**Kick-off: electric actuator for globe valves**

We supply a large maker of heating and cooling valves. It needs an electric linear actuator that its installers can put on two-way and three-way globe valves in plant rooms. We plan for 10,000 a year. The customer reopens the contract every year, so bought-in items should be catalogue types that more than one firm makes.

The actuator must push and pull 1 kN over a 20 mm stroke. Under power it must never press harder than 1.3 kN, or it damages the seat. A full stroke at full thrust may take 80 s. It may run half of the time, must hold its position when the supply fails, and gets no grease in service.

Supply is 24 V AC or DC, 6 VA at most. Commands are three-point, 0-10 V or 4-20 mA, with 0-10 V position feedback.

With the power off, one person must be able to work the valve without tools, with at least 1 kN and no more than 3 kN at the stem. The motor must not start against that person's hand. The position, and the range travelled, must be readable from outside.

The valve is given:
- a bonnet with a 35 mm neck and four M8 screws on a 50 mm circle;
- a 7 mm stem with a groove 4.5 mm in diameter, which travels from 58 to 78 mm above the bonnet's mounting face. Valves differ by up to 1.5 mm at either end.

The stem must connect and release without tools. Valves are mounted with the stem upright or horizontal.

Protection is IP54. The field cable is 7 to 12 mm thick, through an M20 entry, with a spare M16 entry beside it. It must be able to leave towards any of four sides.

Limits: 350 mm along the stem, 170 x 135 mm across it including the cable entry, and 2.5 kg.

---

**From 1 kN at the stem back to the motor**

The worst load is not the motor's. A hand may put up to 3 kN on the stem, so everything in the load path has to take what the hand drive really gives. I aim for 2.5 kN there and 1.3 kN under power.

Holding without power points to a screw. A rack with a pinion of 8 mm radius would need 1,000 N x 8 mm = 8 N m and a brake. A Tr10x2 screw has a lead angle of 4.0 degrees against a friction angle of 5.9 degrees even at a friction of 0.10, so it locks itself. At 0.15 it needs 1.03 N m for 1 kN. I allow 0.1 N m of drag on top.

Either the screw or the nut can turn. With a turning screw the hand drive would have to come out through the motor room and its cover. I let the nut turn and the spindle slide. The nut then reaches out below the housing, where a handwheel can sit on it, and 20 mm takes ten turns.

Four spur stages, 12:45, 12:48, 14:45 and 16:50, give 150.7 to 1. At just under 92 % a stage, 71 % remains. A brushless motor of 20 mN m at 2,400 rpm then gives 20 mN m x 150.7 x 0.71 = 2.14 N m at the nut. Less drag, that is 1,980 N at a screw friction of 0.15 and 1,350 N at 0.25, so aged grease still leaves enough. Brushes would wear at half-time running. The stages fold round the nut, which keeps the motor inside the 100 mm body.

**Knowing when to stop**

The simple cut-off is motor current, but friction spoils it. A limit that gives 1,200 N at a friction of 0.15 gives only about 820 N at 0.25, and the valve leaks. So I measure force by deflection. The nut's collar runs between two 51102 thrust bearings, each backed by a pair of disc springs. I estimate 0.44 mm of yield at 1,200 N. A ring magnet on the output gear passes two Hall sensors: the angle of their signals gives the position, their amplitude the yield. Each actuator is calibrated. A rigid ring inside each spring pair ends the yield at 0.65 mm, so in normal running only a hand loads it.

Hard stops lie 2.5 mm beyond each end of the stroke, for valves that differ by 1.5 mm. The inner one lands on small disc springs, and the controller homes on it. The outer one is the spindle's own head, which lands on a narrow ring in the brass nut. The controller keeps off it by count.

**Letting a hand take over**

Working the motor shaft by hand would take some 1,500 turns, and turning the nut with the train engaged would spin the motor. The handwheel therefore slides on a hub. Pushed 6.5 mm towards the housing, it clicks into a notch and lifts a rod by 5.7 mm. At 2.9 mm the rod cuts a light barrier, which holds the motor bridge in reset. Only at 4.5 mm does the last idler, which rides on the rod, leave the output gear. The order matters: the motor is dead before the hand is connected alone. On return, a light spring pushes the idler's chamfered teeth into mesh as the motor turns.

Two pawls in the wheel slip at an estimated 1.5 to 2.4 N m. Through a well-greased screw (friction 0.125) the upper figure gives about 2.5 kN, and I size the load path for that.

**The load path**

Two 12 mm steel pillars, 100 mm apart, join a 6 mm flange to the housing. Each carries 1,250 N, or 43 MPa in its 6.1 mm thread relief, where tightening to 8 N m already puts some 170 MPa. They also guide the forks of the crossarm, which stop the spindle from turning: 2.4 N m / 100 mm = 24 N at each fork. The flange bends over the 25 mm from pillar to valve screw: 1,250 N x 25 mm over 261 mm3 is 120 MPa.

At the stem, a sprung latch with a keyhole slides into the groove, and a thumb releases it. About 13 mm2 of it stays under the stem's shoulder, or 190 MPa at 2.5 kN, so it is stainless 420, hardened. It slides in a steel core pinned to the spindle. The moulded coupling round the core carries only the crossarm's torque. Two clips on one pillar are pushed by the crossarm and stay where it turned back, so they show the range.

**Making 10,000 a year**

The base is die-cast A380. It needs ribs, ears, posts and a bearing tower in one piece, and casting gives all of them with draft. The spring bore, seal seats and threads are machined. Sleeve and cap are moulded in PC-ABS, the handwheel and coupling in PA6-GF30, the hub in acetal. Flange, gear plates, latch and washers are stamped. The plates' bearing holes are reamed in jigs, because they set the gear centres.

The output gear and two idlers are sintered steel. The first idler is acetal, because it meets the motor at full speed and steel would be loud there. Nut, spindle, pillars, core and rod are turned. The motor's brass pinion is turned, hobbed and bonded to the plain shaft before the motor goes in: 20 mN m puts only 0.44 MPa on the bond, and a press fit would load the motor's bearings. Bearings, disc springs, bushes, seals and fasteners are catalogue items.

**Keeping water out and wires still**

O-rings seal both ends of the sleeve, squeezed from 1.5 to 1.2 mm, and also the nut and the release rod. A plug closes the top of the nut's bore, so the sliding spindle needs no seal. The cap snaps on in four positions, a quarter turn apart, which turns the cable entry.

The main board stands above the motor, with push-in terminals facing up. Two flat harnesses with keyed plugs run to its rim, and none reaches a moving part.

**Assembly and service**

The base is filled from above: lower springs, nut with bearings, upper springs, release rod, lower plate, retainer. Hub and handwheel go on from below. The spindle is wound in from above, then come pillars, coupling and flange. Gears, upper plate, motor and boards follow, and the covers close it. An installer opens only the cap, with a screwdriver in its notch. A clear guard leaves just the terminals and switches open.

**Check against the brief**

- Thrust 1 kN, stroke 20 mm: met by calculation, 1,350 N with aged grease.
- No more than 1.3 kN under power: to be tested. The cut-off is 1,200 +/- 100 N, with nothing to spare. If the sensing fails, the current limit alone allows 1,980 N at a screw friction of 0.15, and more below it. That would be a miss, so the controller also checks the Hall signals' angle against the motor's commutation count, allowing the few turns in which the idler finds its mesh, and their amplitude against the motor's current, and stops it when either disagrees. Friction makes the second check coarse: the current that 1,200 N needs at a friction of 0.25 gives 1,760 N at 0.15, and 1,990 N at the 0.125 of a well-greased screw. Slow drift of the amplitude can pass it up to there, which is still a miss; how far the amplitude drifts is to be tested. Ferrite loses about 0.2 % of its field per kelvin, so the Hall board needs a temperature sensor to correct for that, and its four-way cable a fifth wire. Neither is in the model yet.
- 80 s at full thrust: to be tested. It needs 10.6 mN m at 1,130 rpm, or 1.3 W at the shaft, from the 3 W that the controller allows the motor. Unslowed, the stroke takes 38 s.
- Half-time running: to be tested for heat.
- Holds without power: met.
- No greasing: to be tested. The acetal idler's pinion is the weakest tooth, at about 30 MPa at cut-off. That is near acetal's fatigue strength, so the tooth's life has to be worked out before release.
- 6 VA: to be tested; my budget comes to 5.9.
- Commands and feedback: terminals provided on the main board, the circuit to be tested.
- By hand, at most 3 kN: to be tested. The pawls should slip at about 2.5 kN, which puts some 150 MPa on the ears of the sintered retainer. At a screw friction of 0.10 it would be 2.9 kN, and the load path must be recalculated for that. At least 1 kN: met at a screw friction of 0.15 (1,360 N), missed at worst. Pawls that slip at 1.5 N m on a screw with a friction of 0.25 give 930 N. The wheel needs a plastic that damp hardly softens, such as glass-filled PBT, and pawls that slip between 1.65 and 2.4 N m. The lower figure gives 1,030 N, still to be tested with aged grease. PBT breaks at a strain of about 2.5 %, though, and each push over the hub's ramp strains the wheel's tongues by some 1.5 %. So plastic, tongues and pawls have to be worked out together and tried.
- Motor dead in hand use: met once the wheel is pushed, missed before that, when the motor can still start. Turned then, the wheel drives it as a generator, and a suppressor diode takes that. The wheel must not drive the hub until the beam is cut, 3.7 mm into its push. Flutes cut short to suit would leave the pawls' ridges only 2 mm of the hub, and would keep the pawls bent in normal running, where they would creep. So ridges, flutes and pawls have to be laid out anew. The model below has neither this nor the wheel's new plastic and pawls yet, and must not be released without them.
- Position and range visible: met once the actuator has run through its travel, by the arm's place between the clips. There is no scale.
- Valve fit and 1.5 mm tolerance: not shown at the top. Under load the latch's middle reaches from 55.7 to 79.8 mm above the mounting face, and the valves ask for 56.5 to 79.5 mm. The 0.3 mm left at the top must cover the latch's play and all length tolerances; these have to be added up, and the inner stop moved if they need more. The customer must also tell us the groove's width, for our 2.5 mm latch.
- Stem connection without tools: met.
- Upright or horizontal: met for strength. Lying, 2.2 kg some 200 mm from the flange puts 4.3 N m on the two pillars, or 97 MPa in their thread reliefs. With thrust and tightening that makes some 310 MPa, against a yield of about 400 for drawn 11SMnPb30.
- IP54: to be tested.
- Entries and four cable directions: met.
- Size: met, 310 x 151 x 100 mm with gland and dust plug, or 310 x 141 x 122 mm with the cap turned a quarter.
- Mass: about 2.2 kg estimated, met.
- Catalogue parts: missed for the motor and the 16-pole ring magnet until each has a second maker; the rest are common types. The motor comes with a plain shaft, for a pinion that we bond on, because one with its own pinion would tie us to its maker. A second maker's motor must match its screws, pilot and shaft.

One more weak spot is the outer stop. Its ring is only about 13 mm2, so a hard turn by hand puts some 190 MPa on brass and may mark it. The spindle's head and the nut's bore must grow to widen it.

design.py (build123d, millimetres) builds the pieces and their assembly, and ends with product, the parts list, where each made piece names the folder of its shop programs. Its other words: bodies: what moves as one, the first standing still; joins: how the copies of a body hold; joints: a tree, each at 0 in the pose drawn; stops: copies that meet at the end of a range; couples: gears, screws, belts and cables; followers: pushed along until they touch; springs: their two ends; cables: drawn only; order: each copy with the way it comes from, and how far; show: about six seconds of the product at work; stands: false if it is held, hung or bolted down; mounted: what a wall, door or bench holds; pushed: stays until it is moved on; limbs: a latch, tab or flap that bends as part of its piece; yearly: how many are made in a year; spec: the ratings, loads, sizes and flows of such a product; drives: what moves each axis; tools: tool points with their payload; tolerances: datums, sizes and fits that matter, by piece. Part 1 of 3:

FILE: design.py
"""Linear actuator for globe valves: 24 V, 1 kN, 20 mm stroke."""
import math
from functools import cache

from build123d import *


# Pieces are placed along the valve's axis, Z, from the flange's outer face; the latch points to -Y.
# Names that end in _Z are stations on that axis. All other heights are measured on their own piece.
DRAFT, CAST_DRAFT = 0.6, 1.2
SHUT_OFF = 3  # the lean of edges along which one half of a mould shuts on the other
LEAD_IN = 0.5

# Yoke
PILLAR_X, PILLAR_D, PILLAR_L = 50, 12, 142
FLANGE_T, FLANGE_R, FLANGE_END_R = 6, 35, 10
NECK_BORE, VALVE_PCD, VALVE_HOLE = 35.5, 50, 8.5  # the valve bonnet's neck and its four M8 screws
STUD_D, STUD_PITCH, STUD_L, STUD_HOLE = 8, 1.25, 15.5, 8.4
TENON_L, SHOULDER_EDGE = 15, 0.2  # the pillar's M8 end in the ear, run in to 8 N m with thread lock
LOCK_WASHER_D, LOCK_WASHER_T = 13, 1.2

# Base, from its underside
BODY_R = 50
CAST_WALL = 4.5
BASE_FOOT_R, BASE_CONE_H, BASE_H = 35.5, 21, 30
EAR_DROP, EAR_R, EAR_DRAFT, EAR_EDGE, EAR_RELIEF_R = 7, 11, 2.3, 1.5, 41.3
EAR_SEAT_D, EAR_SEAT_H, EAR_SINK_D = 12.1, 3, 8.2  # the pillar stands in this seat, on 53 mm2
EAR_DRILL_D, EAR_TAP_DEPTH, EAR_DRILL_DEPTH = 6.8, 17.5, 20.5  # from the seat
EAR_POCKET_X, EAR_POCKET_W = 41.5, 14
SPIGOT_R, SPIGOT_BORE_R, SPIGOT_H, SPIGOT_PLAY = 47.2, 44.3, 8, 0.15  # for both cover joints
COVER_SEAL, SEAL_GROOVE_R, SEAL_GROOVE_W = (92, 1.5), 46.15, 2  # the O-rings are squeezed 20 %
MOUTH_R, MOUTH_H, BASE_GROOVE_AT = 48, 1.8, 2.6  # the covers' 20 degree lead-in, and the groove's height on the spigot
DECK_H, TOWER_R, POST_R, RIB_W, RIB_H = 42, 20.5, 4.2, 3.6, 36
RIB_ANGLES = (0, 72, 120, 150, 180, 210, 240, 288, 324)
BEARING_BORE, BEARING_FLOOR = 32, 8  # H7, guides the DIN 2093 springs
BUSH_D, BUSH_L = 21, 10
NUT_SEAL_D, NUT_SEAL_L, NECK_HOLE, NECK_R, NECK_DROP = 18.3, 2.5, 15.5, 13, 6
NECK_RECESS_R, NECK_RECESS_H = 16.8, 4
GUIDE_R, GUIDE_H = 4.5, 14  # the release rod's boss
M4_TAP_DEPTH, M4_DRILL_DEPTH, DOWEL_DEPTH = 9, 11.5, 8
BASE_Z = FLANGE_T + PILLAR_L - EAR_SEAT_H + EAR_DROP

# Thrust pack
NUT_D, NUT_SEAT_D, NUT_JOURNAL_D, NUT_FLATS = 15, 15.01, 14.97, 13.5  # the bearings' seats are k6
COLLAR_D, COLLAR_T = 24, 2
THRUST_OD, THRUST_H, THRUST_BALL, THRUST_BALLS = 28, 9, 4.762, 12  # 51102
DISC_OD, DISC_ID, DISC_T, DISC_H = 31.5, 16.3, 1.25, 2.0  # DIN 2093 B, preloaded from 2.15
SEAT_OD, SEAT_ID, SEAT_T = 31.8, 15.4, 1
PACK_SHIM_OD, PACK_SHIM_ID, PACK_SHIM_T = 31.9, 22, 1.2  # DIN 988, picked in steps of 0.1 for each pack, to preload it by 0.6
SPRING_STOP_OD, SPRING_STOP_ID, NUT_FLOAT = 16.2, 15.1, 0.65  # the nut yields 0.44 at the cut-off force
RETAINER_PILOT_D, RETAINER_T, RETAINER_R, RETAINER_EAR_R, RETAINER_SCREW_R = 31.9, 3, 18, 4.6, 21.5
FLOOR_Z = BASE_Z + BEARING_FLOOR
LOWER_BEARING_Z = FLOOR_Z + 2 * SEAT_T + 2 * DISC_H
COLLAR_Z = LOWER_BEARING_Z + THRUST_H
PACK_SHIM_Z = COLLAR_Z + COLLAR_T + THRUST_H
UPPER_SEAT_Z = PACK_SHIM_Z + PACK_SHIM_T
RETAINER_Z = UPPER_SEAT_Z + SEAT_T + 2 * DISC_H

# Screw drive: Tr10x2 to ISO 2904, greased for life
STROKE, RETRACT, OVERRUN = 20, 5, 2.5  # RETRACT is left of the stroke as drawn; the stops lie OVERRUN beyond each end
TRAVEL = [RETRACT - STROKE - OVERRUN, RETRACT + OVERRUN]
SCREW_D, SCREW_LEAD, SCREW_ANGLE, SCREW_CLEARANCE, SCREW_ROOT_W = 10, 2, 30, 0.25, 0.65
NUT_Z, NUT_L, NUT_ANGLE = 125.5, 86, -8
NUT_THREAD_L, NUT_BORE, NUT_BORE_EDGE = 18, 11.3, 0.3
NUT_SINK_D, DRILL_POINT, THREAD_START_EDGE = 10.2, 118, 0.8  # both threads are chamfered at both ends, against feather edges
CLIP_GROOVE_D, CLIP_GROOVE_W, CLIP_T, CLIP_EDGE = 14.3, 1.1, 1, 1.4  # DIN 471 for a 15 shaft
HUB_SEAT_L, GEAR_SEAT_L = 16.5, 5.5
FOOT_D, RELIEF_D, RELIEF_W, HEAD_D, HEAD_L = 7.1, 7.4, 3, 11.1, 20  # the spindle's head guides it in the nut, and is its outer stop
STOP_WASHER_D, STOP_WASHER_BORE, STOP_WASHER_T = 16, 7.3, 1.5
BUFFER_OD, BUFFER_ID, BUFFER_T, BUFFER_H = 14, 7.2, 0.8, 1.05  # DIN 2093 A, preloaded from 1.1; two nested pairs cushion the inner stop
THREAD_Z = NUT_Z - TRAVEL[1]
HEAD_Z = NUT_Z + NUT_THREAD_L - TRAVEL[0]
SPINDLE_GROOVE_Z = THREAD_Z - SCREW_LEAD / 2  # where each thread's groove begins, on its piece's +X
NUT_GROOVE_AT = (THREAD_Z - NUT_Z + SCREW_LEAD * NUT_ANGLE / 360) % SCREW_LEAD - SCREW_LEAD
BUFFER_Z = THREAD_Z - STOP_WASHER_T - 2 * (BUFFER_H + BUFFER_T)

# Coupling, from its end face
COUPLING_Z, COUPLING_L, COUPLING_R, COUPLING_END_R, COUPLING_CHAMFER = 64.5, 65.5, 15.7, 12.5, 2.8
COUPLING_FLOOR, COUPLING_FLOOR_BLEND, COUPLING_BORE_R, COUPLING_PARTING = 3, 1.5, 12.1, 33
STEM_HOLE, STEM_GROOVE = 7.2, 4.6  # for a 7 valve stem
ARM_X, ARM_W, ARM_MID, ARM_ROOT_H, ARM_TIP_H, ARM_WALL, ARM_BLEND, FORK_PLAY = 53, 17, 30, 13.4, 8.4, 2.2, 2.5, 0.2
CORE_D, CORE_SLOT_H, STEM_ROOM = 24, 2.7, 19  # the slot clears the thickest latch strip by 0.05
CROSS_PIN_D, CROSS_PIN_L, CROSS_PIN_AT = 3, 26, 29
LATCH_AT, LATCH_T, LATCH_W, LATCH_PLAY, LATCH_REACH, LATCH_BAR, LATCH_TRAVEL = 7, 2.5, 15.5, 0.2, 26.6, 3, 4
LATCH_WINDOW_W, LATCH_WINDOW_L, LATCH_PIP_R = 7.4, 12.6, 2
KEYHOLE_D = 8
LATCH_TAIL_W, LATCH_PIN_D, LATCH_PIN_L, LATCH_PIN_Y = 10, 3, 10, 17
LATCH_SPRING = dict(wire=0.6, outer=7, active_coils=4, free_length=12.5, fitted_length=9)
LATCH_SEAT_Y = LATCH_BAR + LATCH_SPRING["fitted_length"] - LATCH_REACH
CORE_L = BUFFER_Z - COUPLING_Z - COUPLING_FLOOR
SPINDLE_Z = COUPLING_Z + STEM_ROOM
FOOT_L, HEAD_AT = THREAD_Z - SPINDLE_Z, HEAD_Z - SPINDLE_Z
SPINDLE_L = HEAD_AT + HEAD_L
MARKER_R, MARKER_T, MARKER_BORE, MARKER_GAP, MARKER_OFFSET, MARKER_EDGE = 10, 5, 11.75, 80, 4.75, 0.9  # the gap is in degrees
MARKER_WALL, MARKER_CORE_ARC = 1.2, 235

# Handwheel, from its collar's end, and the greased hub that it slides on
HUB_Z, HUB_FLANGE_T, HUB_FLANGE_DRAFT = 111.5, 1, 4
WHEEL_R, WHEEL_RIM_FROM, WHEEL_H, WHEEL_WEB, WHEEL_RIM_BORE_R = 37, 14.5, 26, 2.8, 31.5
LOBES, SCALLOP_R, SCALLOP_DEPTH = 8, 16, 2.3
WHEEL_COLLAR_R, WHEEL_COLLAR_H, WHEEL_COLLAR_BLEND, WHEEL_STEP_R = 21.5, 12.5, 1, 25
TONGUE_W, TONGUE_SLOT, TONGUE_L = 8, 1.5, 12.3
WHEEL_BORE_R, WHEEL_RING_R, WHEEL_GROOVE_W, TONGUE_R, TONGUE_WAY_W = 18.75, 21.7, 1.6, 20.1, 11.6
LOBE_POCKET_R, LOBE_POCKET_W, LOBE_POCKET_ARC, LOBE_POCKET_H = 34.2, 1.6, 18, 8
NOSE_AT, NOSE_R, NOSE_H, NOSE_L = 1.8, 17.9, 1, 2.4
SELECT_TRAVEL, SELECT_SPARE = 6.5, 0.7  # to the notch for hand use, and on from there to the base
NOSE_BENDS, CREST_L, NOTCH_RUN_OUT = (0.1, 0.6, 0.25), 0.5, 1.5  # the tongues' bend in automatic, on the crest and in the notch
PAWL_W, PAWL_X, PAWL_SLOT, RIDGE_R, RIDGE_L = 13.4, 20.65, 1.5, 17.55, 3  # two pawls drive the hub and slip at 1.5 to 2.4 N m
FLUTES, FLUTE_ANGLE, FLUTE_DEPTH, FLUTE_L = 48, 40, 0.85, 9.5  # the angle is each flank's
HUB_L, HUB_R, HUB_BORE_R = 39, 18.6, 15.9
HUB_WEB_AT, HUB_WEB, HUB_BOSS_R, SEAT_PLAY = 27.5, 2.5, 10, 0.05
HUB_SEAT_AT = NUT_Z + CLIP_EDGE + CLIP_GROOVE_W - HUB_Z
WHEEL_Z, WHEEL_TRAVEL = HUB_Z + HUB_FLANGE_T, SELECT_TRAVEL + SELECT_SPARE
WHEEL_RING_H, PAWL_ROOT = BASE_Z - WHEEL_TRAVEL - WHEEL_Z, WHEEL_COLLAR_H + WHEEL_WEB

# Gear train, 150.7 : 1, greased for life. Each stage: module, pinion teeth, wheel teeth, the pinion's profile shift.
STAGES = [(0.5, 12, 45, 0.35), (0.5, 12, 48, 0.35), (0.7, 14, 45, 0.3), (0.8, 16, 50, 0.3)]
STAGE_WAYS = (130, -118, -73, 32)  # from each wheel to its pinion
PRESSURE_ANGLE, THINNING = 20, 0.09  # each tooth is thinned by this part of the module
TOOTH_LEAD_W, TOOTH_LEAD_H, TOOTH_LAND = 0.8, 0.45, 0.15  # the chamfer on tooth ends that slide into mesh
PLATE_R, PLATE_T, M4_HOLE, M3_HOLE, HARNESS_HOLE, HARNESS_XY = 44, 3, 4.5, 3.4, 16, (-21, 0)
COLUMN_R, COLUMN_ANGLES, COLUMN_LENGTHS = 36, (72, 180, 288), (35, 25, 10)
GEAR_PIN_D, GEAR_PIN_L, GEAR_BORE, PIN_PRESS_HOLE, PIN_SLIP_HOLE = 3, 40, 3.1, 2.98, 3.03
PIN_TIP_HOLE, REAMED_POSITION = 3.07, 0.05  # for the gear pins' upper ends; the zone in which the jig holds each reamed hole
PIN_LEAD_IN = 0.3  # where a pin is pressed in, until it is flush on the press's table
OUTPUT_W, OUTPUT_HUB_D = 4.5, 22
IDLER_WIDTHS = {1: (5.5, 3.5), 2: (11, 3.5), 3: (8.5, 4)}  # pinion, wheel
IDLER_BUSHES, BUSH_PRESS, BUSH_PLAY = {2: (5, 4), 3: (8, 5)}, 0.02, 0.05  # outside and length, two in each steel idler
SPACER_D, SPACER_BORE, SHIM_T, END_PLAY = 6, 3.2, 0.5, 0.1
SPACER_LENGTHS = (25, 15, 5)  # under the first idler, under and over the second
PINION_W, PINION_GAP = 5.5, 0.5
MOTOR_D, MOTOR_L, MOTOR_PILOT_D, MOTOR_SHAFT_D = 40, 22, 12, 2.3
MOTOR_SCREW_R, MOTOR_EAR_W, MOTOR_EAR_T, MOTOR_LEAD_WAY = 24, 8, 1.5, 190
MAGNET_OD, MAGNET_T, MAGNET_POLE_PAIRS = 34, 1.5, 8
ROD_D, ROD_HOLE, ROD_L, ROD_GAP, ROD_SEAL_AT, ROD_SEAL_D, ROD_SEAL_W = 5, 5.1, 110, 0.8, 17, 3.4, 1.3
E_CLIP_GROOVE_D, E_CLIP_GROOVE_W, E_CLIP_T, E_CLIP_D = 4, 0.8, 0.7, 9  # DIN 6799 size 4
LOWER_PLATE_Z = BASE_Z + DECK_H
DECK_Z = LOWER_PLATE_Z + PLATE_T
UPPER_PLATE_Z = DECK_Z + COLUMN_LENGTHS[0]
MOTOR_Z = UPPER_PLATE_Z + PLATE_T
OUTPUT_Z = NUT_Z + NUT_L - CLIP_EDGE - CLIP_GROOVE_W - GEAR_SEAT_L
ROD_Z, ROD_LIFT = WHEEL_Z + WHEEL_H + ROD_GAP, WHEEL_TRAVEL - ROD_GAP
E_CLIP_ZS = (BASE_Z + GUIDE_H, OUTPUT_Z - E_CLIP_T)
# The rod has a spring of its own, so it drops and wakes the motor even while the third idler waits tooth on tooth.
RETURN_SPRING_Z, MESH_SPRING_Z = E_CLIP_ZS[0] + E_CLIP_T, OUTPUT_Z + sum(IDLER_WIDTHS[3]) + SHIM_T
RETURN_SPRING = dict(wire=0.6, outer=7.2, active_coils=14, free_length=45, fitted_length=round(LOWER_PLATE_Z - RETURN_SPRING_Z, 2))
MESH_SPRING = dict(wire=0.45, outer=7, active_coils=6, free_length=24, fitted_length=round(UPPER_PLATE_Z - MESH_SPRING_Z, 2))

# Boards
BOARD_R, BOARD_T, BOARD_HOLE = 42, 1.6, 4.3
HALL_X, HALL_W, HALL_T, HALL_HOLE, HALL_POST_L = (-30.5, -10.5), 36, 1.0, 3.2, 15
HALL_POSTS = [(-25.5, 13), (-25.5, -13)]
RIM_SOCKET_R, SENSOR_SOCKET_WAY, MOTOR_SOCKET_WAY = 27, 157, 225  # under the main board, facing outward
SENSOR_WAYS, MOTOR_WAYS, PLUG_PITCH, PLUG_HOLE, PLUG_H = 4, 8, 2, 0.75, 8  # JST PH
SOCKET_W, SOCKET_H, SOCKET_FLOOR, SOCKET_BACK = 4.5, 6, 1.2, 1.6
TERMINALS, POLES, POLE_PITCH, POLE_HOLE, TERMINAL_SIZE = (-4, 20), 7, 5, 1.3, (36.4, 10, 14)
BARRIER_SIZE, BARRIER_SLOT, BARRIER_DEPTH, BARRIER_ANGLE = (17.7, 6, 10), 8, 7.5, -25  # the rod cuts its beam at 2.9 of its lift of 5.7
BARRIER_PITCH, BARRIER_HOLE = (13.8, 2.5), 0.8
GUARD_R, GUARD_T, GUARD_PLAY, GUARD_SKIRT_T, GUARD_SKIRT_H = 39.3, 2, 0.8, 1.4, 5
SETTING_SWITCH, GUARD_WINDOW = (8, 1), (13, 16)
HALL_SENSOR_R = 14
HALL_Z = DECK_Z + HALL_POST_L
BOARD_Z = MOTOR_Z + COLUMN_LENGTHS[1]
LUG_Z = BOARD_Z + BOARD_T + COLUMN_LENGTHS[2]

# Sleeve and cap, each from its lower rim
SLEEVE_Z, SLEEVE_H = BASE_Z + BASE_H + 0.2, 85.8
GROOVE_FIRST, GROOVE_PITCH, GROOVES, GROOVE_W, GROOVE_DEPTH, GROOVE_FLANK = 47, 8, 4, 1.1, 1, 10
COLLAR_H, COLLAR_GROOVE_AT, LUG_R = 7, 2.2, 5.5
LUG_T = SLEEVE_Z + SLEEVE_H + COLLAR_H - LUG_Z
CATCH_ANGLES, CAP_KEY_AT, CAP_KEY_W = (45, 135, 225, 315), 5.3, 1.6
CATCH_R, CATCH_DROP, CATCH_W, CATCH_SLOPE, CATCH_PLAY = 42, 2.3, 2.4, 35, 0.1  # the sleeve's teeth
FINGER_R, FINGER_T, FINGER_W, FINGER_DROP, FINGER_SQUARE = 42.8, 2.4, 11.5, 5.8, 66  # the cap's snap fingers
CAP_Z, CAP_H, CAP_FOOT_R, CAP_TOP_R, CAP_EDGE = SLEEVE_Z + SLEEVE_H, 32, 49.8, 47.2, 1.2
CAP_WALL = 2.8
PRISE_W, PRISE_H = 7, 1.2  # a notch for a screwdriver in the cap's rim, beside one finger
ENTRY_X, ENTRY_Y, ENTRY_AT, ENTRY_PITCH, ENTRY_BLEND = 59, 14, 15.5, 1.5, 0.6
ENTRIES = [(ENTRY_Y, 20, 12.5), (-ENTRY_Y, 16, 11.7)]  # place, thread to EN 60423, radius of the boss
ENTRY_TAP_DEPTH = 10
LABEL_L, LABEL_H, LABEL_T, LABEL_CORNER, LABEL_Z, LABEL_ANGLE = 100, 26, 0.3, 2, 212, -97
GLAND_FLATS, GLAND_HEX_H, GLAND_NUT_FROM, GLAND_NUT_TO, GLAND_H, GLAND_BORE, GLAND_ANGLE = 24, 5, 10.7, 21.5, 27.3, 12, 9

UP = (Align.CENTER, Align.CENTER, Align.MIN)
DOWN = (Align.CENTER, Align.CENTER, Align.MAX)


def polar(radius, angle, centre=(0, 0)):
    return centre[0] + radius * math.cos(math.radians(angle)), centre[1] + radius * math.sin(math.radians(angle))


def lean(height, angle=DRAFT):
    return height * math.tan(math.radians(angle))


def gear_axes():
    """Place and angle of the motor, the three idlers and the nut, with each tooth in its gap."""
    axes = [((0, 0), NUT_ANGLE)]
    for (module, pinion, wheel, _), way in zip(STAGES[::-1], STAGE_WAYS[::-1]):
        centre, angle = axes[0]
        phase = (way - angle) * wheel / 360
        axes.insert(0, (polar(module * (pinion + wheel) / 2, way, centre), way + 180 - (0.5 - phase) % 1 * 360 / pinion))
    return axes


AXES = gear_axes()
MOTOR_XY, FIRST_XY, SECOND_XY, ROD_XY = (place for place, _ in AXES[:4])
COLUMNS = [polar(COLUMN_R, angle) for angle in COLUMN_ANGLES]
DOWEL_XY = (COLUMN_R, 0)
RETAINER_SCREWS = [polar(RETAINER_SCREW_R, angle) for angle in (0, 120, 240)]
MOTOR_SCREW_WAYS = (STAGE_WAYS[0] + 90, STAGE_WAYS[0] - 90)
MOTOR_SCREWS = [polar(MOTOR_SCREW_R, way, MOTOR_XY) for way in MOTOR_SCREW_WAYS]
SENSOR_SOCKET, MOTOR_SOCKET = polar(RIM_SOCKET_R, SENSOR_SOCKET_WAY), polar(RIM_SOCKET_R, MOTOR_SOCKET_WAY)


def half_section(*points):
    """A sketch to revolve about Z, from (radius, height) corners."""
    with BuildSketch(Plane.XZ) as section:
        Polygon(*points, align=None)
    return section.sketch


@cache
def teeth(module, count, shift):
    """The outline of an involute spur gear, with a tooth on +X."""
    pressure, pitch, step = math.radians(PRESSURE_ANGLE), module * count / 2, 360 / count
    base, tip, root = pitch * math.cos(pressure), pitch + module * (1 + shift), pitch - module * (1.25 - shift)
    at_pitch = module * (math.pi / 2 + 2 * shift * math.tan(pressure) - THINNING) / (2 * pitch)

    def half(radius):
        roll = math.acos(min(base / radius, 1))
        return math.degrees(at_pitch + math.tan(pressure) - pressure - math.tan(roll) + roll)

    start = max(base, root)
    radii = [start + (tip - start) * part for part in (0, 0.15, 0.4, 0.7, 1)]
    with BuildLine() as tooth:
        for side in (-1, 1):
            Spline(*[polar(r, side * half(r)) for r in radii])
            if root < base:
                Line(polar(root, side * half(base)), polar(base, side * half(base)))
        ThreePointArc(polar(tip, -half(tip)), (tip, 0), polar(tip, half(tip)))
        ThreePointArc(polar(root, half(start)), polar(root, step / 2), polar(root, step - half(start)))
    return Sketch([Face(Wire([edge.rotate(Axis.Z, k * step) for k in range(count) for edge in tooth.edges()]))])


def pinion_outline(stage):
    module, count, _, shift = STAGES[stage]
    return teeth(module, count, shift)


def wheel_outline(stage):
    module, _, count, shift = STAGES[stage]
    return teeth(module, count, -shift)


def nut_seat():
    """The hole that fits a pair of the drive nut's flats."""
    with BuildSketch() as seat:
        Circle((NUT_D + SEAT_PLAY) / 2)
        Rectangle(NUT_FLATS + SEAT_PLAY, 2 * NUT_D, mode=Mode.INTERSECT)
    return seat.sketch


def tooth_lead_in(tip, end, inward):
    """What a chamfer with a land takes off the teeth's ends at the height end; inward is the way into the gear."""
    land, floor = tip - TOOTH_LAND, end + inward * TOOTH_LEAD_H
    with BuildPart() as lead_in:
        revolve(half_section((land - TOOTH_LEAD_W, end), (land, floor), (tip + 1, floor), (tip + 1, end)), Axis.Z)
    return lead_in.part


def tip_radii(stage):
    module, pinion, wheel, shift = STAGES[stage]
    return module * (pinion / 2 + 1 + shift), module * (wheel / 2 + 1 - shift)


def web_outline(radius, lobes, lobe_r):
    """A circle with smaller lobes round it, joined by straight tangents."""
    with BuildSketch() as web:
        Circle(radius)
        for x, y in lobes:
            way, turn = math.degrees(math.atan2(y, x)), math.degrees(math.acos((radius - lobe_r) / math.hypot(x, y)))
            Polygon(polar(radius, way - turn), polar(lobe_r, way - turn, (x, y)), polar(lobe_r, way + turn, (x, y)), polar(radius, way + turn), align=None)
        with Locations(*lobes):
            Circle(lobe_r)
    return web.sketch


def ring(outer, inner, height, edge=0):
    with BuildPart() as part:
        Cylinder(outer / 2, height, align=UP)
        Cylinder(inner / 2, height, align=UP, mode=Mode.SUBTRACT)
        if edge:
            chamfer(part.edges().filter_by(GeomType.CIRCLE), edge)
    return part.part


def seal_groove(height):
    """A cover's O-ring groove, to be taken from its spigot."""
    return half_section((SEAL_GROOVE_R, height), (SPIGOT_R + 1, height), (SPIGOT_R + 1, height + SEAL_GROOVE_W), (SEAL_GROOVE_R, height + SEAL_GROOVE_W))


# ---------------------------------------------------------------- yoke and base

def make_flange():
    with BuildPart() as flange:
        extrude(web_outline(FLANGE_R, [(PILLAR_X, 0), (-PILLAR_X, 0)], FLANGE_END_R), FLANGE_T)
        Hole(NECK_BORE / 2)
        with PolarLocations(VALVE_PCD / 2, 4):
            Hole(VALVE_HOLE / 2)
        with PolarLocations(PILLAR_X, 2):
            Hole(STUD_HOLE / 2)
    return flange.part


def stud_outline(length):
    """(radius, distance from the shoulder) of a threaded end with its relief and chamfer."""
    d, pitch = STUD_D, STUD_PITCH
    root = round(d - 1.5 * pitch, 1) / 2
    return [(root, 0), (root, 2 * pitch), (d / 2, 2 * pitch), (d / 2, length - 0.8 * pitch), (d / 2 - 0.8 * pitch, length)]


def make_pillar():
    r = PILLAR_D / 2
    with BuildPart() as pillar:
        revolve(half_section((0, -STUD_L), *[(x, -z) for x, z in stud_outline(STUD_L)[::-1]],
                             (r - LEAD_IN, 0), (r, LEAD_IN), (r, PILLAR_L - SHOULDER_EDGE), (r - SHOULDER_EDGE, PILLAR_L),
                             *[(x, PILLAR_L + z) for x, z in stud_outline(TENON_L)], (0, PILLAR_L + TENON_L)), Axis.Z)
    return pillar.part


def base_room(deck):
    """The hollow of the base, round its bearing tower, posts and ribs."""
    top, knee = BASE_H + SPIGOT_H, BASE_CONE_H - 1
    with BuildPart() as room:
        revolve(half_section((0, CAST_WALL), (BASE_FOOT_R - 2.3, CAST_WALL), (SPIGOT_BORE_R - lean(top - knee, 1.5), knee),
                             (SPIGOT_BORE_R, top), (SPIGOT_BORE_R, deck + 1), (0, deck + 1)), Axis.Z)
        with BuildSketch(Plane.XY.offset(CAST_WALL)):  # pockets that lighten the ears' webs
            RectangleRounded(2 * EAR_POCKET_X, EAR_POCKET_W, 2)
        extrude(amount=knee - CAST_WALL, taper=-1.5)
        with Locations((0, 0, deck)):
            Cone(TOWER_R + lean(deck, CAST_DRAFT), TOWER_R, deck, align=DOWN, mode=Mode.SUBTRACT)
        for x, y in (*COLUMNS, DOWEL_XY, *RETAINER_SCREWS):
            with Locations(Location((x, y, deck), (0, 0, math.degrees(math.atan2(-y, -x))))):
                Cone(POST_R + lean(deck, CAST_DRAFT), POST_R, deck, align=DOWN, mode=Mode.SUBTRACT)
        for angle in RIB_ANGLES:
            with BuildSketch(Plane.YZ.rotated((0, 0, angle))):
                Trapezoid(RIB_W + 2 * lean(RIB_H, CAST_DRAFT), RIB_H, 90 - CAST_DRAFT, align=(Align.CENTER, Align.MIN))
            extrude(amount=BODY_R, mode=Mode.SUBTRACT)
        with BuildSketch(Plane.XY.offset(GUIDE_H)):  # the release rod's boss, tied to the tower
            SlotCenterPoint((ROD_XY[0] * 0.8, ROD_XY[1] * 0.8), ROD_XY, 2 * GUIDE_R)
        extrude(amount=-GUIDE_H, taper=-2, mode=Mode.SUBTRACT)
    return room.part


def base_body(stock=0):
    """The base without its bores and holes; stock is left on the faces that are machined."""
    deck, top, foot = DECK_H + stock, BASE_H + SPIGOT_H, EAR_DROP + stock
    spigot, rim = SPIGOT_R + stock, BODY_R - lean(BASE_H - BASE_CONE_H, CAST_DRAFT)
    with BuildPart() as base:
        with BuildSketch(Plane.XY.offset(BASE_CONE_H)) as ears:
            SlotCenterToCenter(2 * PILLAR_X, 2 * EAR_R)
        extrude(amount=EAR_EDGE + 0.1)
        fillet(base.edges().group_by(Axis.Z)[-1], EAR_EDGE)
        extrude(ears.sketch, -BASE_CONE_H, taper=EAR_DRAFT)
        with Locations((PILLAR_X, 0), (-PILLAR_X, 0)):
            Cone(EAR_R - lean(BASE_CONE_H + foot, EAR_DRAFT), EAR_R - lean(BASE_CONE_H, EAR_DRAFT), foot, align=DOWN)
        Cone(EAR_RELIEF_R + lean(foot, EAR_DRAFT), EAR_RELIEF_R, foot, align=DOWN, mode=Mode.SUBTRACT)
        revolve(half_section((0, 0), (BASE_FOOT_R - 1, 0), (BASE_FOOT_R + 0.5, 0.8), (BODY_R, BASE_CONE_H), (rim, BASE_H + stock),
                             (spigot + lean(SPIGOT_H, CAST_DRAFT) * bool(stock), BASE_H + stock), (spigot, top - 1), (spigot - 1, top),
                             (SPIGOT_BORE_R - 1, top), (SPIGOT_BORE_R - 1, deck), (0, deck)), Axis.Z)
        Cone(NECK_RECESS_R + lean(NECK_RECESS_H, 4), NECK_RECESS_R, NECK_RECESS_H, align=UP, mode=Mode.SUBTRACT)
        with Locations((0, 0, NECK_RECESS_H)):
            Cone(NECK_R, NECK_R + lean(NECK_DROP + NECK_RECESS_H, 3), NECK_DROP + NECK_RECESS_H, align=DOWN)
        add(base_room(deck), mode=Mode.SUBTRACT)
    return base.part


def make_base():
    bush_floor = BEARING_FLOOR - BUSH_L
    with BuildPart() as base:
        add(base_body())
        revolve(half_section((0, -NECK_DROP), (NECK_HOLE / 2, -NECK_DROP), (NECK_HOLE / 2, bush_floor - NUT_SEAL_L), (NUT_SEAL_D / 2, bush_floor - NUT_SEAL_L),
                             (NUT_SEAL_D / 2, bush_floor), (BUSH_D / 2, bush_floor), (BUSH_D / 2, BEARING_FLOOR - LEAD_IN), (BUSH_D / 2 + LEAD_IN, BEARING_FLOOR),
                             (BEARING_BORE / 2, BEARING_FLOOR), (BEARING_BORE / 2, DECK_H - LEAD_IN), (BEARING_BORE / 2 + LEAD_IN, DECK_H), (0, DECK_H)), Axis.Z, mode=Mode.SUBTRACT)
        with Locations(Plane.XY.offset(DECK_H)):
            with Locations(*COLUMNS, *RETAINER_SCREWS):  # M4
                Hole(2, M4_TAP_DEPTH)
                Hole(1.65, M4_DRILL_DEPTH)
            with Locations(DOWEL_XY):
                Hole(PIN_PRESS_HOLE / 2, DOWEL_DEPTH)
                Hole(1.4, DOWEL_DEPTH + 1)
        with Locations((*ROD_XY, GUIDE_H)):
            CounterSinkHole(ROD_HOLE / 2, ROD_HOLE / 2 + LEAD_IN, GUIDE_H, 90)
        with Locations(*[Location((x, 0, -EAR_DROP), (180, 0, 0)) for x in (PILLAR_X, -PILLAR_X)]):
            CounterSinkHole(EAR_SEAT_D / 2, EAR_SEAT_D / 2 + LEAD_IN, EAR_SEAT_H, 90)
            with Locations((0, 0, -EAR_SEAT_H)):  # M8
                CounterSinkHole(STUD_D / 2, EAR_SINK_D / 2, EAR_TAP_DEPTH, 90)
                Hole(EAR_DRILL_D / 2, EAR_DRILL_DEPTH)
        revolve(seal_groove(BASE_H + BASE_GROOVE_AT), Axis.Z, mode=Mode.SUBTRACT)
    return base.part


# ---------------------------------------------------------------- screw drive

def nut_outline():
    """(radius, height) up the outside of the drive nut, without its circlip grooves."""
    seat, journal, collar = NUT_SEAT_D / 2, NUT_JOURNAL_D / 2, COLLAR_Z - NUT_Z
    low, high = collar - THRUST_H, collar + COLLAR_T + THRUST_H
    return [(journal - LEAD_IN, 0), (journal, LEAD_IN), (journal, low), (seat, low + LEAD_IN), (seat, collar), (COLLAR_D / 2, collar),
            (COLLAR_D / 2, collar + COLLAR_T), (seat, collar + COLLAR_T), (seat, high - LEAD_IN), (journal, high), (journal, NUT_L - LEAD_IN), (journal - LEAD_IN, NUT_L)]


def groove_turn(root, mouth):
    """One right-handed turn of a trapezoidal thread's groove, between the radii of its root and its mouth."""
    narrow, wide = SCREW_ROOT_W / 2, SCREW_ROOT_W / 2 + lean(abs(mouth - root), SCREW_ANGLE / 2)
    with BuildPart() as turn:
        with BuildLine():
            Helix(SCREW_LEAD, SCREW_LEAD, root)
        with BuildSketch(Plane.XZ):
            Polygon((root, -narrow), (mouth, -wide), (mouth, wide), (root, narrow), align=None)
        sweep(is_frenet=True)
    return turn.part


def make_drive_nut():
    bore, sink, crest = NUT_BORE / 2, NUT_SINK_D / 2, (SCREW_D - SCREW_LEAD) / 2
    groove = groove_turn(SCREW_D / 2 + SCREW_CLEARANCE, crest - 0.2)
    with BuildPart() as nut:
        revolve(half_section(*nut_outline(), (bore + NUT_BORE_EDGE, NUT_L), (bore, NUT_L - NUT_BORE_EDGE), (bore, NUT_THREAD_L), (sink, NUT_THREAD_L),
                             (crest, NUT_THREAD_L - lean(sink - crest, 90 - DRILL_POINT / 2)), (crest, sink - crest), (sink, 0)), Axis.Z)
        for k in range(NUT_THREAD_L // SCREW_LEAD + 2):
            with Locations((0, 0, NUT_GROOVE_AT + k * SCREW_LEAD)):
                add(groove, mode=Mode.SUBTRACT)
        for height in (CLIP_EDGE, NUT_L - CLIP_EDGE - CLIP_GROOVE_W):
            with BuildSketch(Plane.XY.offset(height)):
                Circle(NUT_D)
                Circle(CLIP_GROOVE_D / 2, mode=Mode.SUBTRACT)
            extrude(amount=CLIP_GROOVE_W, mode=Mode.SUBTRACT)
        for end, way, seat in ((0, 1, HUB_SEAT_L), (NUT_L, -1, GEAR_SEAT_L)):  # flats for the hub and the output gear
            with BuildSketch(Plane.XY.offset(end)):
                with PolarLocations(NUT_FLATS / 2, 2):
                    Rectangle(NUT_D, NUT_D, align=(Align.MIN, Align.CENTER))
            extrude(amount=way * (CLIP_EDGE + CLIP_GROOVE_W + seat), mode=Mode.SUBTRACT)
    return nut.part


def make_spindle():
    """It is wound into the nut from above, foot first; its head never leaves the nut's bore."""
    foot, thread, relief, head, crest = FOOT_D / 2, SCREW_D / 2, RELIEF_D / 2, HEAD_D / 2, HEAD_AT - RELIEF_W
    groove = groove_turn(thread - SCREW_LEAD / 2 - SCREW_CLEARANCE, thread + 0.2)
    with BuildPart() as spindle:
        revolve(half_section((0, 0), (foot - LEAD_IN, 0), (foot, LEAD_IN), (foot, FOOT_L), (thread - THREAD_START_EDGE, FOOT_L), (thread, FOOT_L + THREAD_START_EDGE),
                             (thread, crest - (thread - relief)), (relief, crest), (relief, HEAD_AT), (head, HEAD_AT), (head, SPINDLE_L - LEAD_IN),
                             (head - LEAD_IN, SPINDLE_L), (0, SPINDLE_L)), Axis.Z)
        for k in range(round((crest - FOOT_L) / SCREW_LEAD) + 1):
            with Locations((0, 0, SPINDLE_GROOVE_Z - SPINDLE_Z + k * SCREW_LEAD)):
                add(groove, mode=Mode.SUBTRACT)
        with Locations((0, 0, CROSS_PIN_AT - STEM_ROOM)):
            Cylinder(CROSS_PIN_D / 2, 2 * FOOT_D, rotation=(90, 0, 0), mode=Mode.SUBTRACT)
    return spindle.part


def make_stop_washer():
    """Meets the nut's end when the spindle is drawn right in, and yields on the buffer springs."""
    return ring(STOP_WASHER_D, STOP_WASHER_BORE, STOP_WASHER_T)


def make_spring_seat():
    return ring(SEAT_OD, SEAT_ID, SEAT_T)


def make_spring_stop():
    """Stands inside a pair of disc springs and takes what a hand adds to the motor's force."""
    return ring(SPRING_STOP_OD, SPRING_STOP_ID, 2 * DISC_H - NUT_FLOAT)


def make_retainer(bore=NUT_D):
    """Closes the thrust pack, centres the lower plate and is the nut's upper, oil-filled bearing."""
    with BuildPart() as retainer:
        Cylinder(RETAINER_PILOT_D / 2, DECK_Z - RETAINER_Z, align=DOWN)
        chamfer(retainer.edges().group_by(Axis.Z)[0], 0.3)
        extrude(web_outline(RETAINER_R, RETAINER_SCREWS, RETAINER_EAR_R), RETAINER_T)
        Hole(bore / 2)
        with Locations(*RETAINER_SCREWS):
            Hole(M4_HOLE / 2)
    return retainer.part


# ---------------------------------------------------------------- coupling

def coupling_bore():
    with BuildPart() as bore:
        with Locations((0, 0, COUPLING_FLOOR)):
            Cone(COUPLING_BORE_R, COUPLING_BORE_R + lean(COUPLING_L), COUPLING_L, align=UP)
        fillet(bore.edges().group_by(Axis.Z)[0], COUPLING_FLOOR_BLEND)
    return bore.part


def crossarm(inset=0):
    """The crossarm's side view as a prism: it tapers from the middle to the forks."""
    root, tip = ARM_ROOT_H / 2, ARM_TIP_H / 2
    with BuildPart() as arm:
        with BuildSketch(Plane.XZ):
            with Locations((0, ARM_MID - inset)):
                Polygon((0, -root), (ARM_X, -tip), (ARM_X, tip), (0, root), (-ARM_X, tip), (-ARM_X, -tip), align=None)
        extrude(amount=ARM_W, both=True)
    return arm.part


def arm_channels():
    """The hollows under the crossarm, between the tube and the forks; their corners are rounded with half the wall."""
    with BuildPart() as channels:
        with BuildSketch(Plane.XY.offset(ARM_MID - ARM_ROOT_H / 2)):
            Rectangle(2 * PILLAR_X, ARM_W - 2 * ARM_WALL)
        extrude(amount=ARM_ROOT_H, taper=1)
        with Locations((PILLAR_X, 0, ARM_MID), (-PILLAR_X, 0, ARM_MID)):
            Cone(ARM_W / 2 - 0.2, ARM_W / 2 + 0.2, ARM_ROOT_H + 1, mode=Mode.SUBTRACT)
        Cone(COUPLING_R - lean(COUPLING_PARTING), COUPLING_R + lean(COUPLING_PARTING), 2 * COUPLING_PARTING, align=UP, mode=Mode.SUBTRACT)
        add(crossarm(ARM_WALL), mode=Mode.INTERSECT)
        fillet(channels.edges() - channels.edges().group_by(Axis.Z)[0], ARM_WALL / 2)
    return channels.part


def make_coupling():
    fork = PILLAR_D + 2 * FORK_PLAY
    slot_h, slot_at = CORE_SLOT_H + 2 * LATCH_PLAY, LATCH_AT + CORE_SLOT_H / 2  # taller than the core's slot: the latch bears on steel
    with BuildPart() as coupling:
        with BuildSketch(Plane.XY.offset(COUPLING_PARTING), mode=Mode.PRIVATE) as plan:
            Rectangle(2 * ARM_X, ARM_W)
            Circle(COUPLING_R - 0.05)
            fillet(plan.vertices().filter_by_position(Axis.X, -COUPLING_R, COUPLING_R), ARM_BLEND)
            with PolarLocations(PILLAR_X + fork / 2, 2):
                SlotCenterToCenter(fork, fork, mode=Mode.SUBTRACT)
        extrude(plan.sketch, ARM_ROOT_H, taper=DRAFT)
        extrude(plan.sketch, -ARM_ROOT_H, taper=DRAFT)
        add(crossarm(), mode=Mode.INTERSECT)
        add(arm_channels(), mode=Mode.SUBTRACT)
        top = COUPLING_R - lean(COUPLING_L - COUPLING_PARTING)
        revolve(half_section((0, 0), (COUPLING_END_R, 0), (COUPLING_R - lean(COUPLING_PARTING - COUPLING_CHAMFER), COUPLING_CHAMFER),
                             (COUPLING_R, COUPLING_PARTING), (top, COUPLING_L - LEAD_IN), (top - LEAD_IN, COUPLING_L), (0, COUPLING_L)), Axis.Z)
        add(coupling_bore(), mode=Mode.SUBTRACT)
        with Locations(Rot(180, 0, 0)):
            CounterSinkHole(STEM_HOLE / 2, STEM_HOLE / 2 + 0.3, COUPLING_FLOOR + 1, 90)
        for way, width in ((1, LATCH_W), (-1, LATCH_TAIL_W)):  # the latch's windows; the narrow one at the back is its stop
            with BuildSketch(Plane.XZ):
                with Locations((0, slot_at)):
                    Rectangle(width + LATCH_PLAY, slot_h)
            extrude(amount=way * 2 * COUPLING_R, mode=Mode.SUBTRACT)
        with Locations(Location((0, LATCH_SEAT_Y, LATCH_AT + LATCH_T / 2), (90, 0, 0))):  # the spring's seat
            Cylinder(LATCH_WINDOW_W / 2, COUPLING_R, align=UP, mode=Mode.SUBTRACT)
        with Locations(Location((0, 0, CROSS_PIN_AT), (-90, 0, 0))):  # the cross pin goes in from the back
            Cylinder(CROSS_PIN_D / 2, 2 * COUPLING_R, align=UP, mode=Mode.SUBTRACT)
    return coupling.part


def make_coupling_core():
    """Carries the thrust from the spindle to the latch, so that the plastic carries none."""
    r, stem = CORE_D / 2, STEM_HOLE / 2
    with BuildPart() as core:
        revolve(half_section((stem, 0), (r - COUPLING_FLOOR_BLEND, 0), (r, COUPLING_FLOOR_BLEND), (r, CORE_L - LEAD_IN), (r - LEAD_IN, CORE_L),
                             (stem + LEAD_IN, CORE_L), (stem, CORE_L - LEAD_IN)), Axis.Z)
        with BuildSketch(Plane.XZ):
            with Locations((0, LATCH_AT - COUPLING_FLOOR + CORE_SLOT_H / 2)):
                SlotCenterToCenter(LATCH_W + LATCH_PLAY, CORE_SLOT_H)
            with Locations((0, CROSS_PIN_AT - COUPLING_FLOOR)):
                Circle(CROSS_PIN_D / 2)
        extrude(amount=CORE_D, both=True, mode=Mode.SUBTRACT)
    return core.part


def latch_corners():
    """The latch's outline as (x, y, corner radius); its sloping shoulders stop on the coupling's bore."""
    wide, tail, end = LATCH_W / 2, LATCH_TAIL_W / 2, LATCH_PIN_Y + LATCH_PIN_D / 2 + LATCH_BAR
    bore = COUPLING_BORE_R + lean(LATCH_AT - COUPLING_FLOOR)
    outer, inner = (round(math.sqrt(bore**2 - x**2) - LATCH_TRAVEL - LATCH_PLAY / 2, 1) for x in (wide, tail))
    right = [(wide, -LATCH_REACH, 1.3), (wide, outer, 1.3), (tail, inner, 1.3), (tail, end, 1.3)]
    return right + [(-x, y, r) for x, y, r in right[::-1]]


def make_latch():
    window = LATCH_BAR - LATCH_REACH
    with BuildPart() as latch:
        with BuildSketch() as plate:
            Polygon(*[corner[:2] for corner in latch_corners()], align=None)
            fillet(plate.vertices(), latch_corners()[0][2])
            with Locations((0, window + LATCH_WINDOW_L / 2)):
                RectangleRounded(LATCH_WINDOW_W, LATCH_WINDOW_L, 0.3, mode=Mode.SUBTRACT)
            with Locations((0, window - LATCH_PIP_R / 2)):  # a pip that keeps the spring in the window
                Circle(LATCH_PIP_R)
            with Locations((0, -LATCH_TRAVEL)):  # keyhole: pressed, the stem passes; let go, its neck is held
                Circle(KEYHOLE_D / 2, mode=Mode.SUBTRACT)
            SlotCenterPoint((0, -LATCH_TRAVEL / 2), (0, 0), STEM_GROOVE, mode=Mode.SUBTRACT)
            with Locations((0, LATCH_PIN_Y)):
                Circle(LATCH_PIN_D / 2, mode=Mode.SUBTRACT)
        extrude(amount=LATCH_T)
    return latch.part


def coil(wire, outer, fitted_length, **_):
    return ring(outer, outer - 2 * wire, fitted_length)


def make_latch_spring():
    return coil(**LATCH_SPRING)


def make_marker():
    """A thin-walled C-clip that springs open on the pillar; the crossarm pushes it to the end of the stroke."""
    inner = MARKER_BORE / 2
    with BuildPart() as marker:
        Cone(MARKER_R, MARKER_R - lean(MARKER_T, 1), MARKER_T, align=UP)
        fillet(marker.edges().group_by(Axis.Z)[-1], MARKER_EDGE)
        Hole(inner)
        with BuildSketch():
            Polygon((0, 0), polar(2 * MARKER_R, -MARKER_GAP / 2), polar(2 * MARKER_R, MARKER_GAP / 2), align=None)
        extrude(amount=MARKER_T, taper=-1, mode=Mode.SUBTRACT)
        with BuildLine(mode=Mode.PRIVATE) as path:
            CenterArc((0, 0), (MARKER_R + inner) / 2, 180 - MARKER_CORE_ARC / 2, MARKER_CORE_ARC)
        with BuildSketch():
            SlotArc(path.wire(), MARKER_R - inner - 2 * MARKER_WALL)
        extrude(amount=MARKER_T - MARKER_WALL, taper=1, mode=Mode.SUBTRACT)
    return marker.part


# ---------------------------------------------------------------- hand drive

def tongue_ways():
    """Two ways along the handwheel's bore, through which the mould reaches the noses."""
    with BuildPart() as ways:
        with BuildSketch(Plane.XY.offset(NOSE_AT)) as waist:
            Rectangle(TONGUE_WAY_W, 2 * WHEEL_R)
        extrude(amount=WHEEL_RING_H, taper=-SHUT_OFF)
        extrude(waist.sketch, -NOSE_AT, taper=-DRAFT)
        Cone(TONGUE_R, TONGUE_R + lean(WHEEL_RING_H + 1), WHEEL_RING_H + 1, align=UP, mode=Mode.INTERSECT)
    return ways.part


def wheel_bore():
    """The handwheel's bore, with a flat way up to each pawl."""
    with BuildPart() as bore:
        Cone(WHEEL_BORE_R, WHEEL_BORE_R - lean(WHEEL_RING_H), WHEEL_RING_H, align=UP)
        with BuildSketch():
            Rectangle(2 * WHEEL_BORE_R + 0.1, PAWL_W + PAWL_SLOT / 2)
        extrude(amount=WHEEL_RING_H, taper=DRAFT)
    return bore.part


def pawl_slots():
    """What opens the handwheel's ring and leaves a tapered pawl standing on each side."""
    height = WHEEL_RING_H - PAWL_ROOT
    with BuildPart() as slots:
        with BuildSketch(Plane.XY.offset(PAWL_ROOT)):
            Rectangle(2 * WHEEL_R, PAWL_W + 2 * PAWL_SLOT)
            Circle(WHEEL_RING_R + WHEEL_GROOVE_W / 2, mode=Mode.INTERSECT)
        extrude(amount=height + 1, taper=-SHUT_OFF)
        with BuildSketch(Plane.XY.offset(PAWL_ROOT)):
            Rectangle(2 * PAWL_X, PAWL_W)
        with BuildSketch(Plane.XY.offset(WHEEL_RING_H)):
            Rectangle(2 * (PAWL_X - lean(height)), PAWL_W - 2 * lean(height, SHUT_OFF))
        loft(ruled=True, mode=Mode.SUBTRACT)
    return slots.part


def vee(tip, depth):
    """The section of a flute or a ridge, with its tip on +X."""
    half = lean(depth, FLUTE_ANGLE)
    return Polygon((tip, 0), (tip + depth, -half), (tip + depth, half), align=None)

def make_handwheel():
    web, rim = WHEEL_H - WHEEL_WEB, WHEEL_H - WHEEL_RIM_FROM
    groove_r, collar_r = WHEEL_RING_R + WHEEL_GROOVE_W, WHEEL_COLLAR_R + lean(WHEEL_COLLAR_H)
    with BuildPart() as noses:  # they ride up the hub's ramp and click into its notch
        low, high = NOSE_AT - NOSE_L / 2, NOSE_AT + NOSE_L / 2
        revolve(half_section((NOSE_R, NOSE_AT), (NOSE_R + NOSE_H, low), (TONGUE_R + 0.2, low), (TONGUE_R + 0.2, high), (NOSE_R + NOSE_H, high)), Axis.Z)
        Box(TONGUE_W - 1, 2 * WHEEL_R, WHEEL_H, mode=Mode.INTERSECT)
    with BuildPart() as wheel:
        with Locations((0, 0, WHEEL_H)):
            Cone(WHEEL_R - lean(rim, 1), WHEEL_R, rim, align=DOWN)
            with PolarLocations(WHEEL_R - SCALLOP_DEPTH + SCALLOP_R, LOBES, 180 / LOBES):
                Cone(SCALLOP_R + lean(rim, 1), SCALLOP_R, rim, align=DOWN, mode=Mode.SUBTRACT)
        chamfer(wheel.edges().group_by(Axis.Z)[0], 0.4)
        with Locations((0, 0, WHEEL_RIM_FROM)):
            Cone(WHEEL_RIM_BORE_R, WHEEL_RIM_BORE_R - lean(rim, 1), rim - WHEEL_WEB, align=UP, mode=Mode.SUBTRACT)
        with BuildSketch(Plane.XZ) as collar:
            Polygon((0, 0), (WHEEL_COLLAR_R - 0.2, 0), (WHEEL_COLLAR_R, 0.2), (collar_r, WHEEL_COLLAR_H), (WHEEL_STEP_R - 0.6, WHEEL_COLLAR_H), (WHEEL_STEP_R, WHEEL_COLLAR_H + 0.6),
                    (WHEEL_STEP_R + lean(rim, 1), web), (WHEEL_RING_R, web), (WHEEL_RING_R, WHEEL_H), (WHEEL_RING_R - lean(WHEEL_RING_H - WHEEL_H), WHEEL_RING_H),
                    (0, WHEEL_RING_H), align=None)
            fillet(collar.vertices().sort_by_distance((collar_r, WHEEL_COLLAR_H, 0))[0], WHEEL_COLLAR_BLEND)
        revolve(axis=Axis.Z)
        fillet(wheel.edges().filter_by_position(Axis.Z, web - 0.1, web + 0.1), WHEEL_WEB / 2)  # the web's roots, deep in the rim
        revolve(half_section((WHEEL_RING_R, WHEEL_H), (WHEEL_RING_R + lean(rim), PAWL_ROOT), (groove_r - lean(rim), PAWL_ROOT), (groove_r, WHEEL_H)), Axis.Z, mode=Mode.SUBTRACT)
        add(pawl_slots(), mode=Mode.SUBTRACT)
        add(wheel_bore(), mode=Mode.SUBTRACT)
        Cone(WHEEL_BORE_R + LEAD_IN, WHEEL_BORE_R - LEAD_IN, 2 * LEAD_IN, align=UP, mode=Mode.SUBTRACT)
        with BuildSketch(Plane.XY.offset(WHEEL_RING_H)):  # each pawl's ridge
            with PolarLocations(0, 2):
                vee(RIDGE_R, 2 * FLUTE_DEPTH)
        extrude(amount=-RIDGE_L)
        add(tongue_ways(), mode=Mode.SUBTRACT)
        add(noses.part)
        with BuildSketch(Plane.XZ):  # two slots free each tongue
            with GridLocations(TONGUE_W + TONGUE_SLOT, 1, 2, 1):
                Trapezoid(TONGUE_SLOT + 0.1, TONGUE_L, 90 - DRAFT, align=(Align.CENTER, Align.MIN))
        extrude(amount=WHEEL_R, both=True, mode=Mode.SUBTRACT)
        with BuildSketch(Plane.XY.offset(WHEEL_H)):  # the lobes are cored from above
            with PolarLocations(LOBE_POCKET_R, LOBES):
                SlotOverall(math.radians(LOBE_POCKET_ARC) * LOBE_POCKET_R, LOBE_POCKET_W, rotation=90)
        extrude(amount=-LOBE_POCKET_H, taper=DRAFT, mode=Mode.SUBTRACT)
    return wheel.part


def make_wheel_hub():
    """Turns with the nut and shrouds the coupling. Its ramp sends the handwheel back to automatic from anywhere short of the notch."""
    web_top, seat_top = HUB_WEB_AT + HUB_WEB, HUB_SEAT_AT + HUB_SEAT_L
    rest, crest, notch = (NOSE_R + bend for bend in NOSE_BENDS)
    notch_at, top = HUB_FLANGE_T + NOSE_AT + SELECT_TRAVEL, HUB_R - lean(HUB_L - HUB_FLANGE_T)
    flange = [(r, HUB_FLANGE_T + lean(WHEEL_BORE_R + LEAD_IN - r, HUB_FLANGE_DRAFT)) for r in (WHEEL_COLLAR_R, rest)]
    with BuildPart() as flute:  # the pawls' ridges lie in such flutes
        with BuildSketch(Plane.XY.offset(HUB_L)):
            vee(top - FLUTE_DEPTH, FLUTE_DEPTH + 0.3)
        extrude(amount=FLUTE_L, dir=(lean(1, 1), 0, -1))
    with BuildPart() as hub:
        revolve(half_section((0, 0), (WHEEL_COLLAR_R - 0.2, 0), (WHEEL_COLLAR_R, 0.2), *flange, (rest, HUB_FLANGE_T + NOSE_AT),
                             (crest, notch_at - CREST_L), (notch, notch_at), (HUB_R - lean(notch_at + NOTCH_RUN_OUT - HUB_FLANGE_T), notch_at + NOTCH_RUN_OUT),
                             (top, HUB_L - 0.3), (top - 0.3, HUB_L), (0, HUB_L)), Axis.Z)
        with PolarLocations(0, FLUTES):
            add(flute.part, mode=Mode.SUBTRACT)
        revolve(half_section((0, 0), (HUB_BORE_R + lean(HUB_WEB_AT) + LEAD_IN, 0), (HUB_BORE_R + lean(HUB_WEB_AT), LEAD_IN), (HUB_BORE_R, HUB_WEB_AT),
                             (HUB_BOSS_R + lean(HUB_WEB_AT - HUB_SEAT_AT), HUB_WEB_AT), (HUB_BOSS_R, HUB_SEAT_AT), (0, HUB_SEAT_AT)), Axis.Z, mode=Mode.SUBTRACT)
        revolve(half_section((0, HUB_L), (0, seat_top), (HUB_BOSS_R, seat_top), (HUB_BOSS_R + lean(seat_top - web_top), web_top),
                             (HUB_BORE_R - 0.3, web_top), (HUB_BORE_R - 0.1, HUB_L)), Axis.Z, mode=Mode.SUBTRACT)
        fillet([edge for edge in hub.edges().filter_by_position(Axis.Z, HUB_WEB_AT - 0.1, web_top + 0.1) if edge.is_closed], HUB_WEB / 2)  # the web's four roots
        extrude(nut_seat(), HUB_L, mode=Mode.SUBTRACT)
    return hub.part


def rod_grooves():
    """(height, diameter, width) of the grooves for the O-ring and the two E-clips."""
    play = (E_CLIP_GROOVE_W - E_CLIP_T) / 2
    return [(ROD_SEAL_AT, ROD_SEAL_D, ROD_SEAL_W)] + [(z - ROD_Z - play, E_CLIP_GROOVE_D, E_CLIP_GROOVE_W) for z in E_CLIP_ZS]


def make_release_rod():
    """The third idler's axle. The pushed handwheel lifts it: first it cuts the light barrier's beam, then the idler leaves its mesh."""
    with BuildPart() as rod:
        Cylinder(ROD_D / 2, ROD_L, align=UP)
        chamfer(rod.edges().filter_by(GeomType.CIRCLE), LEAD_IN)
        for height, d, width in rod_grooves():
            with BuildSketch(Plane.XY.offset(height)):
                Circle(ROD_D)
                Circle(d / 2, mode=Mode.SUBTRACT)
            extrude(amount=width, mode=Mode.SUBTRACT)
    return rod.part


def make_return_spring():
    return coil(**RETURN_SPRING)


def make_mesh_spring():
    return coil(**MESH_SPRING)


# ---------------------------------------------------------------- gear unit

# A reamed hole is place, diameter and lead-in; the lead-in lies on top, or underneath if it is negative.
LOWER_PLATE_PUNCHED = [((0, 0), BEARING_BORE), *[(at, M4_HOLE) for at in COLUMNS + RETAINER_SCREWS], *[(at, M3_HOLE) for at in HALL_POSTS]]
LOWER_PLATE_REAMED = [(FIRST_XY, PIN_PRESS_HOLE, PIN_LEAD_IN), (SECOND_XY, PIN_PRESS_HOLE, PIN_LEAD_IN), (DOWEL_XY, PIN_SLIP_HOLE, -LEAD_IN), (ROD_XY, ROD_HOLE, -LEAD_IN)]
UPPER_PLATE_PUNCHED = [(HARNESS_XY, HARNESS_HOLE), *[(at, M4_HOLE) for at in COLUMNS]]
UPPER_PLATE_REAMED = [(MOTOR_XY, MOTOR_PILOT_D, LEAD_IN), (FIRST_XY, PIN_TIP_HOLE, -LEAD_IN), (SECOND_XY, PIN_TIP_HOLE, -LEAD_IN), (ROD_XY, ROD_HOLE, -LEAD_IN)]


def gear_plate(plain, reamed):
    with BuildPart() as plate:
        Cylinder(PLATE_R, PLATE_T, align=UP)
        for at, d in plain:
            with Locations(at):
                Hole(d / 2)
        for at, d, lead_in in reamed:
            with Locations(Location((*at, PLATE_T)) if lead_in > 0 else Location((*at, 0), (180, 0, 0))):
                CounterSinkHole(d / 2, d / 2 + abs(lead_in), PLATE_T, 90)
    return plate.part


def make_lower_plate():
    return gear_plate(LOWER_PLATE_PUNCHED, LOWER_PLATE_REAMED)


def make_upper_plate():
    return gear_plate(UPPER_PLATE_PUNCHED + [(at, 3) for at in MOTOR_SCREWS], UPPER_PLATE_REAMED)  # M3 for the motor


def make_output_gear():
    with BuildPart() as gear:
        extrude(wheel_outline(3), OUTPUT_W, dir=(0, 0, 1))
        add(tooth_lead_in(tip_radii(3)[1], OUTPUT_W, -1), mode=Mode.SUBTRACT)
        Cylinder(OUTPUT_HUB_D / 2, GEAR_SEAT_L, align=UP)  # centres the ring magnet
        extrude(nut_seat(), GEAR_SEAT_L, mode=Mode.SUBTRACT)
    return gear.part


def idler(number, bore):
    """A wheel of one stage on top of the pinion of the next."""
    pinion_w, wheel_w = IDLER_WIDTHS[number]
    with BuildPart() as gear:
        extrude(pinion_outline(number), pinion_w, dir=(0, 0, 1))
        extrude(Pos(0, 0, pinion_w) * wheel_outline(number - 1), wheel_w, dir=(0, 0, 1))
        Hole(bore / 2)
    return gear.part


def make_first_idler():
    pinion_w, wheel_w = IDLER_WIDTHS[1]
    with BuildPart() as gear:
        add(idler(1, GEAR_BORE))
        revolve(half_section((3.9, pinion_w), (8.6, pinion_w), (8.4, pinion_w + wheel_w / 2), (4.1, pinion_w + wheel_w / 2)), Axis.Z, mode=Mode.SUBTRACT)  # thins the web
    return gear.part


def make_second_idler(bore=IDLER_BUSHES[2][0]):
    return idler(2, bore)


def make_third_idler(bore=IDLER_BUSHES[3][0]):
    with BuildPart() as gear:
        add(idler(3, bore))
        add(tooth_lead_in(tip_radii(3)[0], 0, 1), mode=Mode.SUBTRACT)
    return gear.part
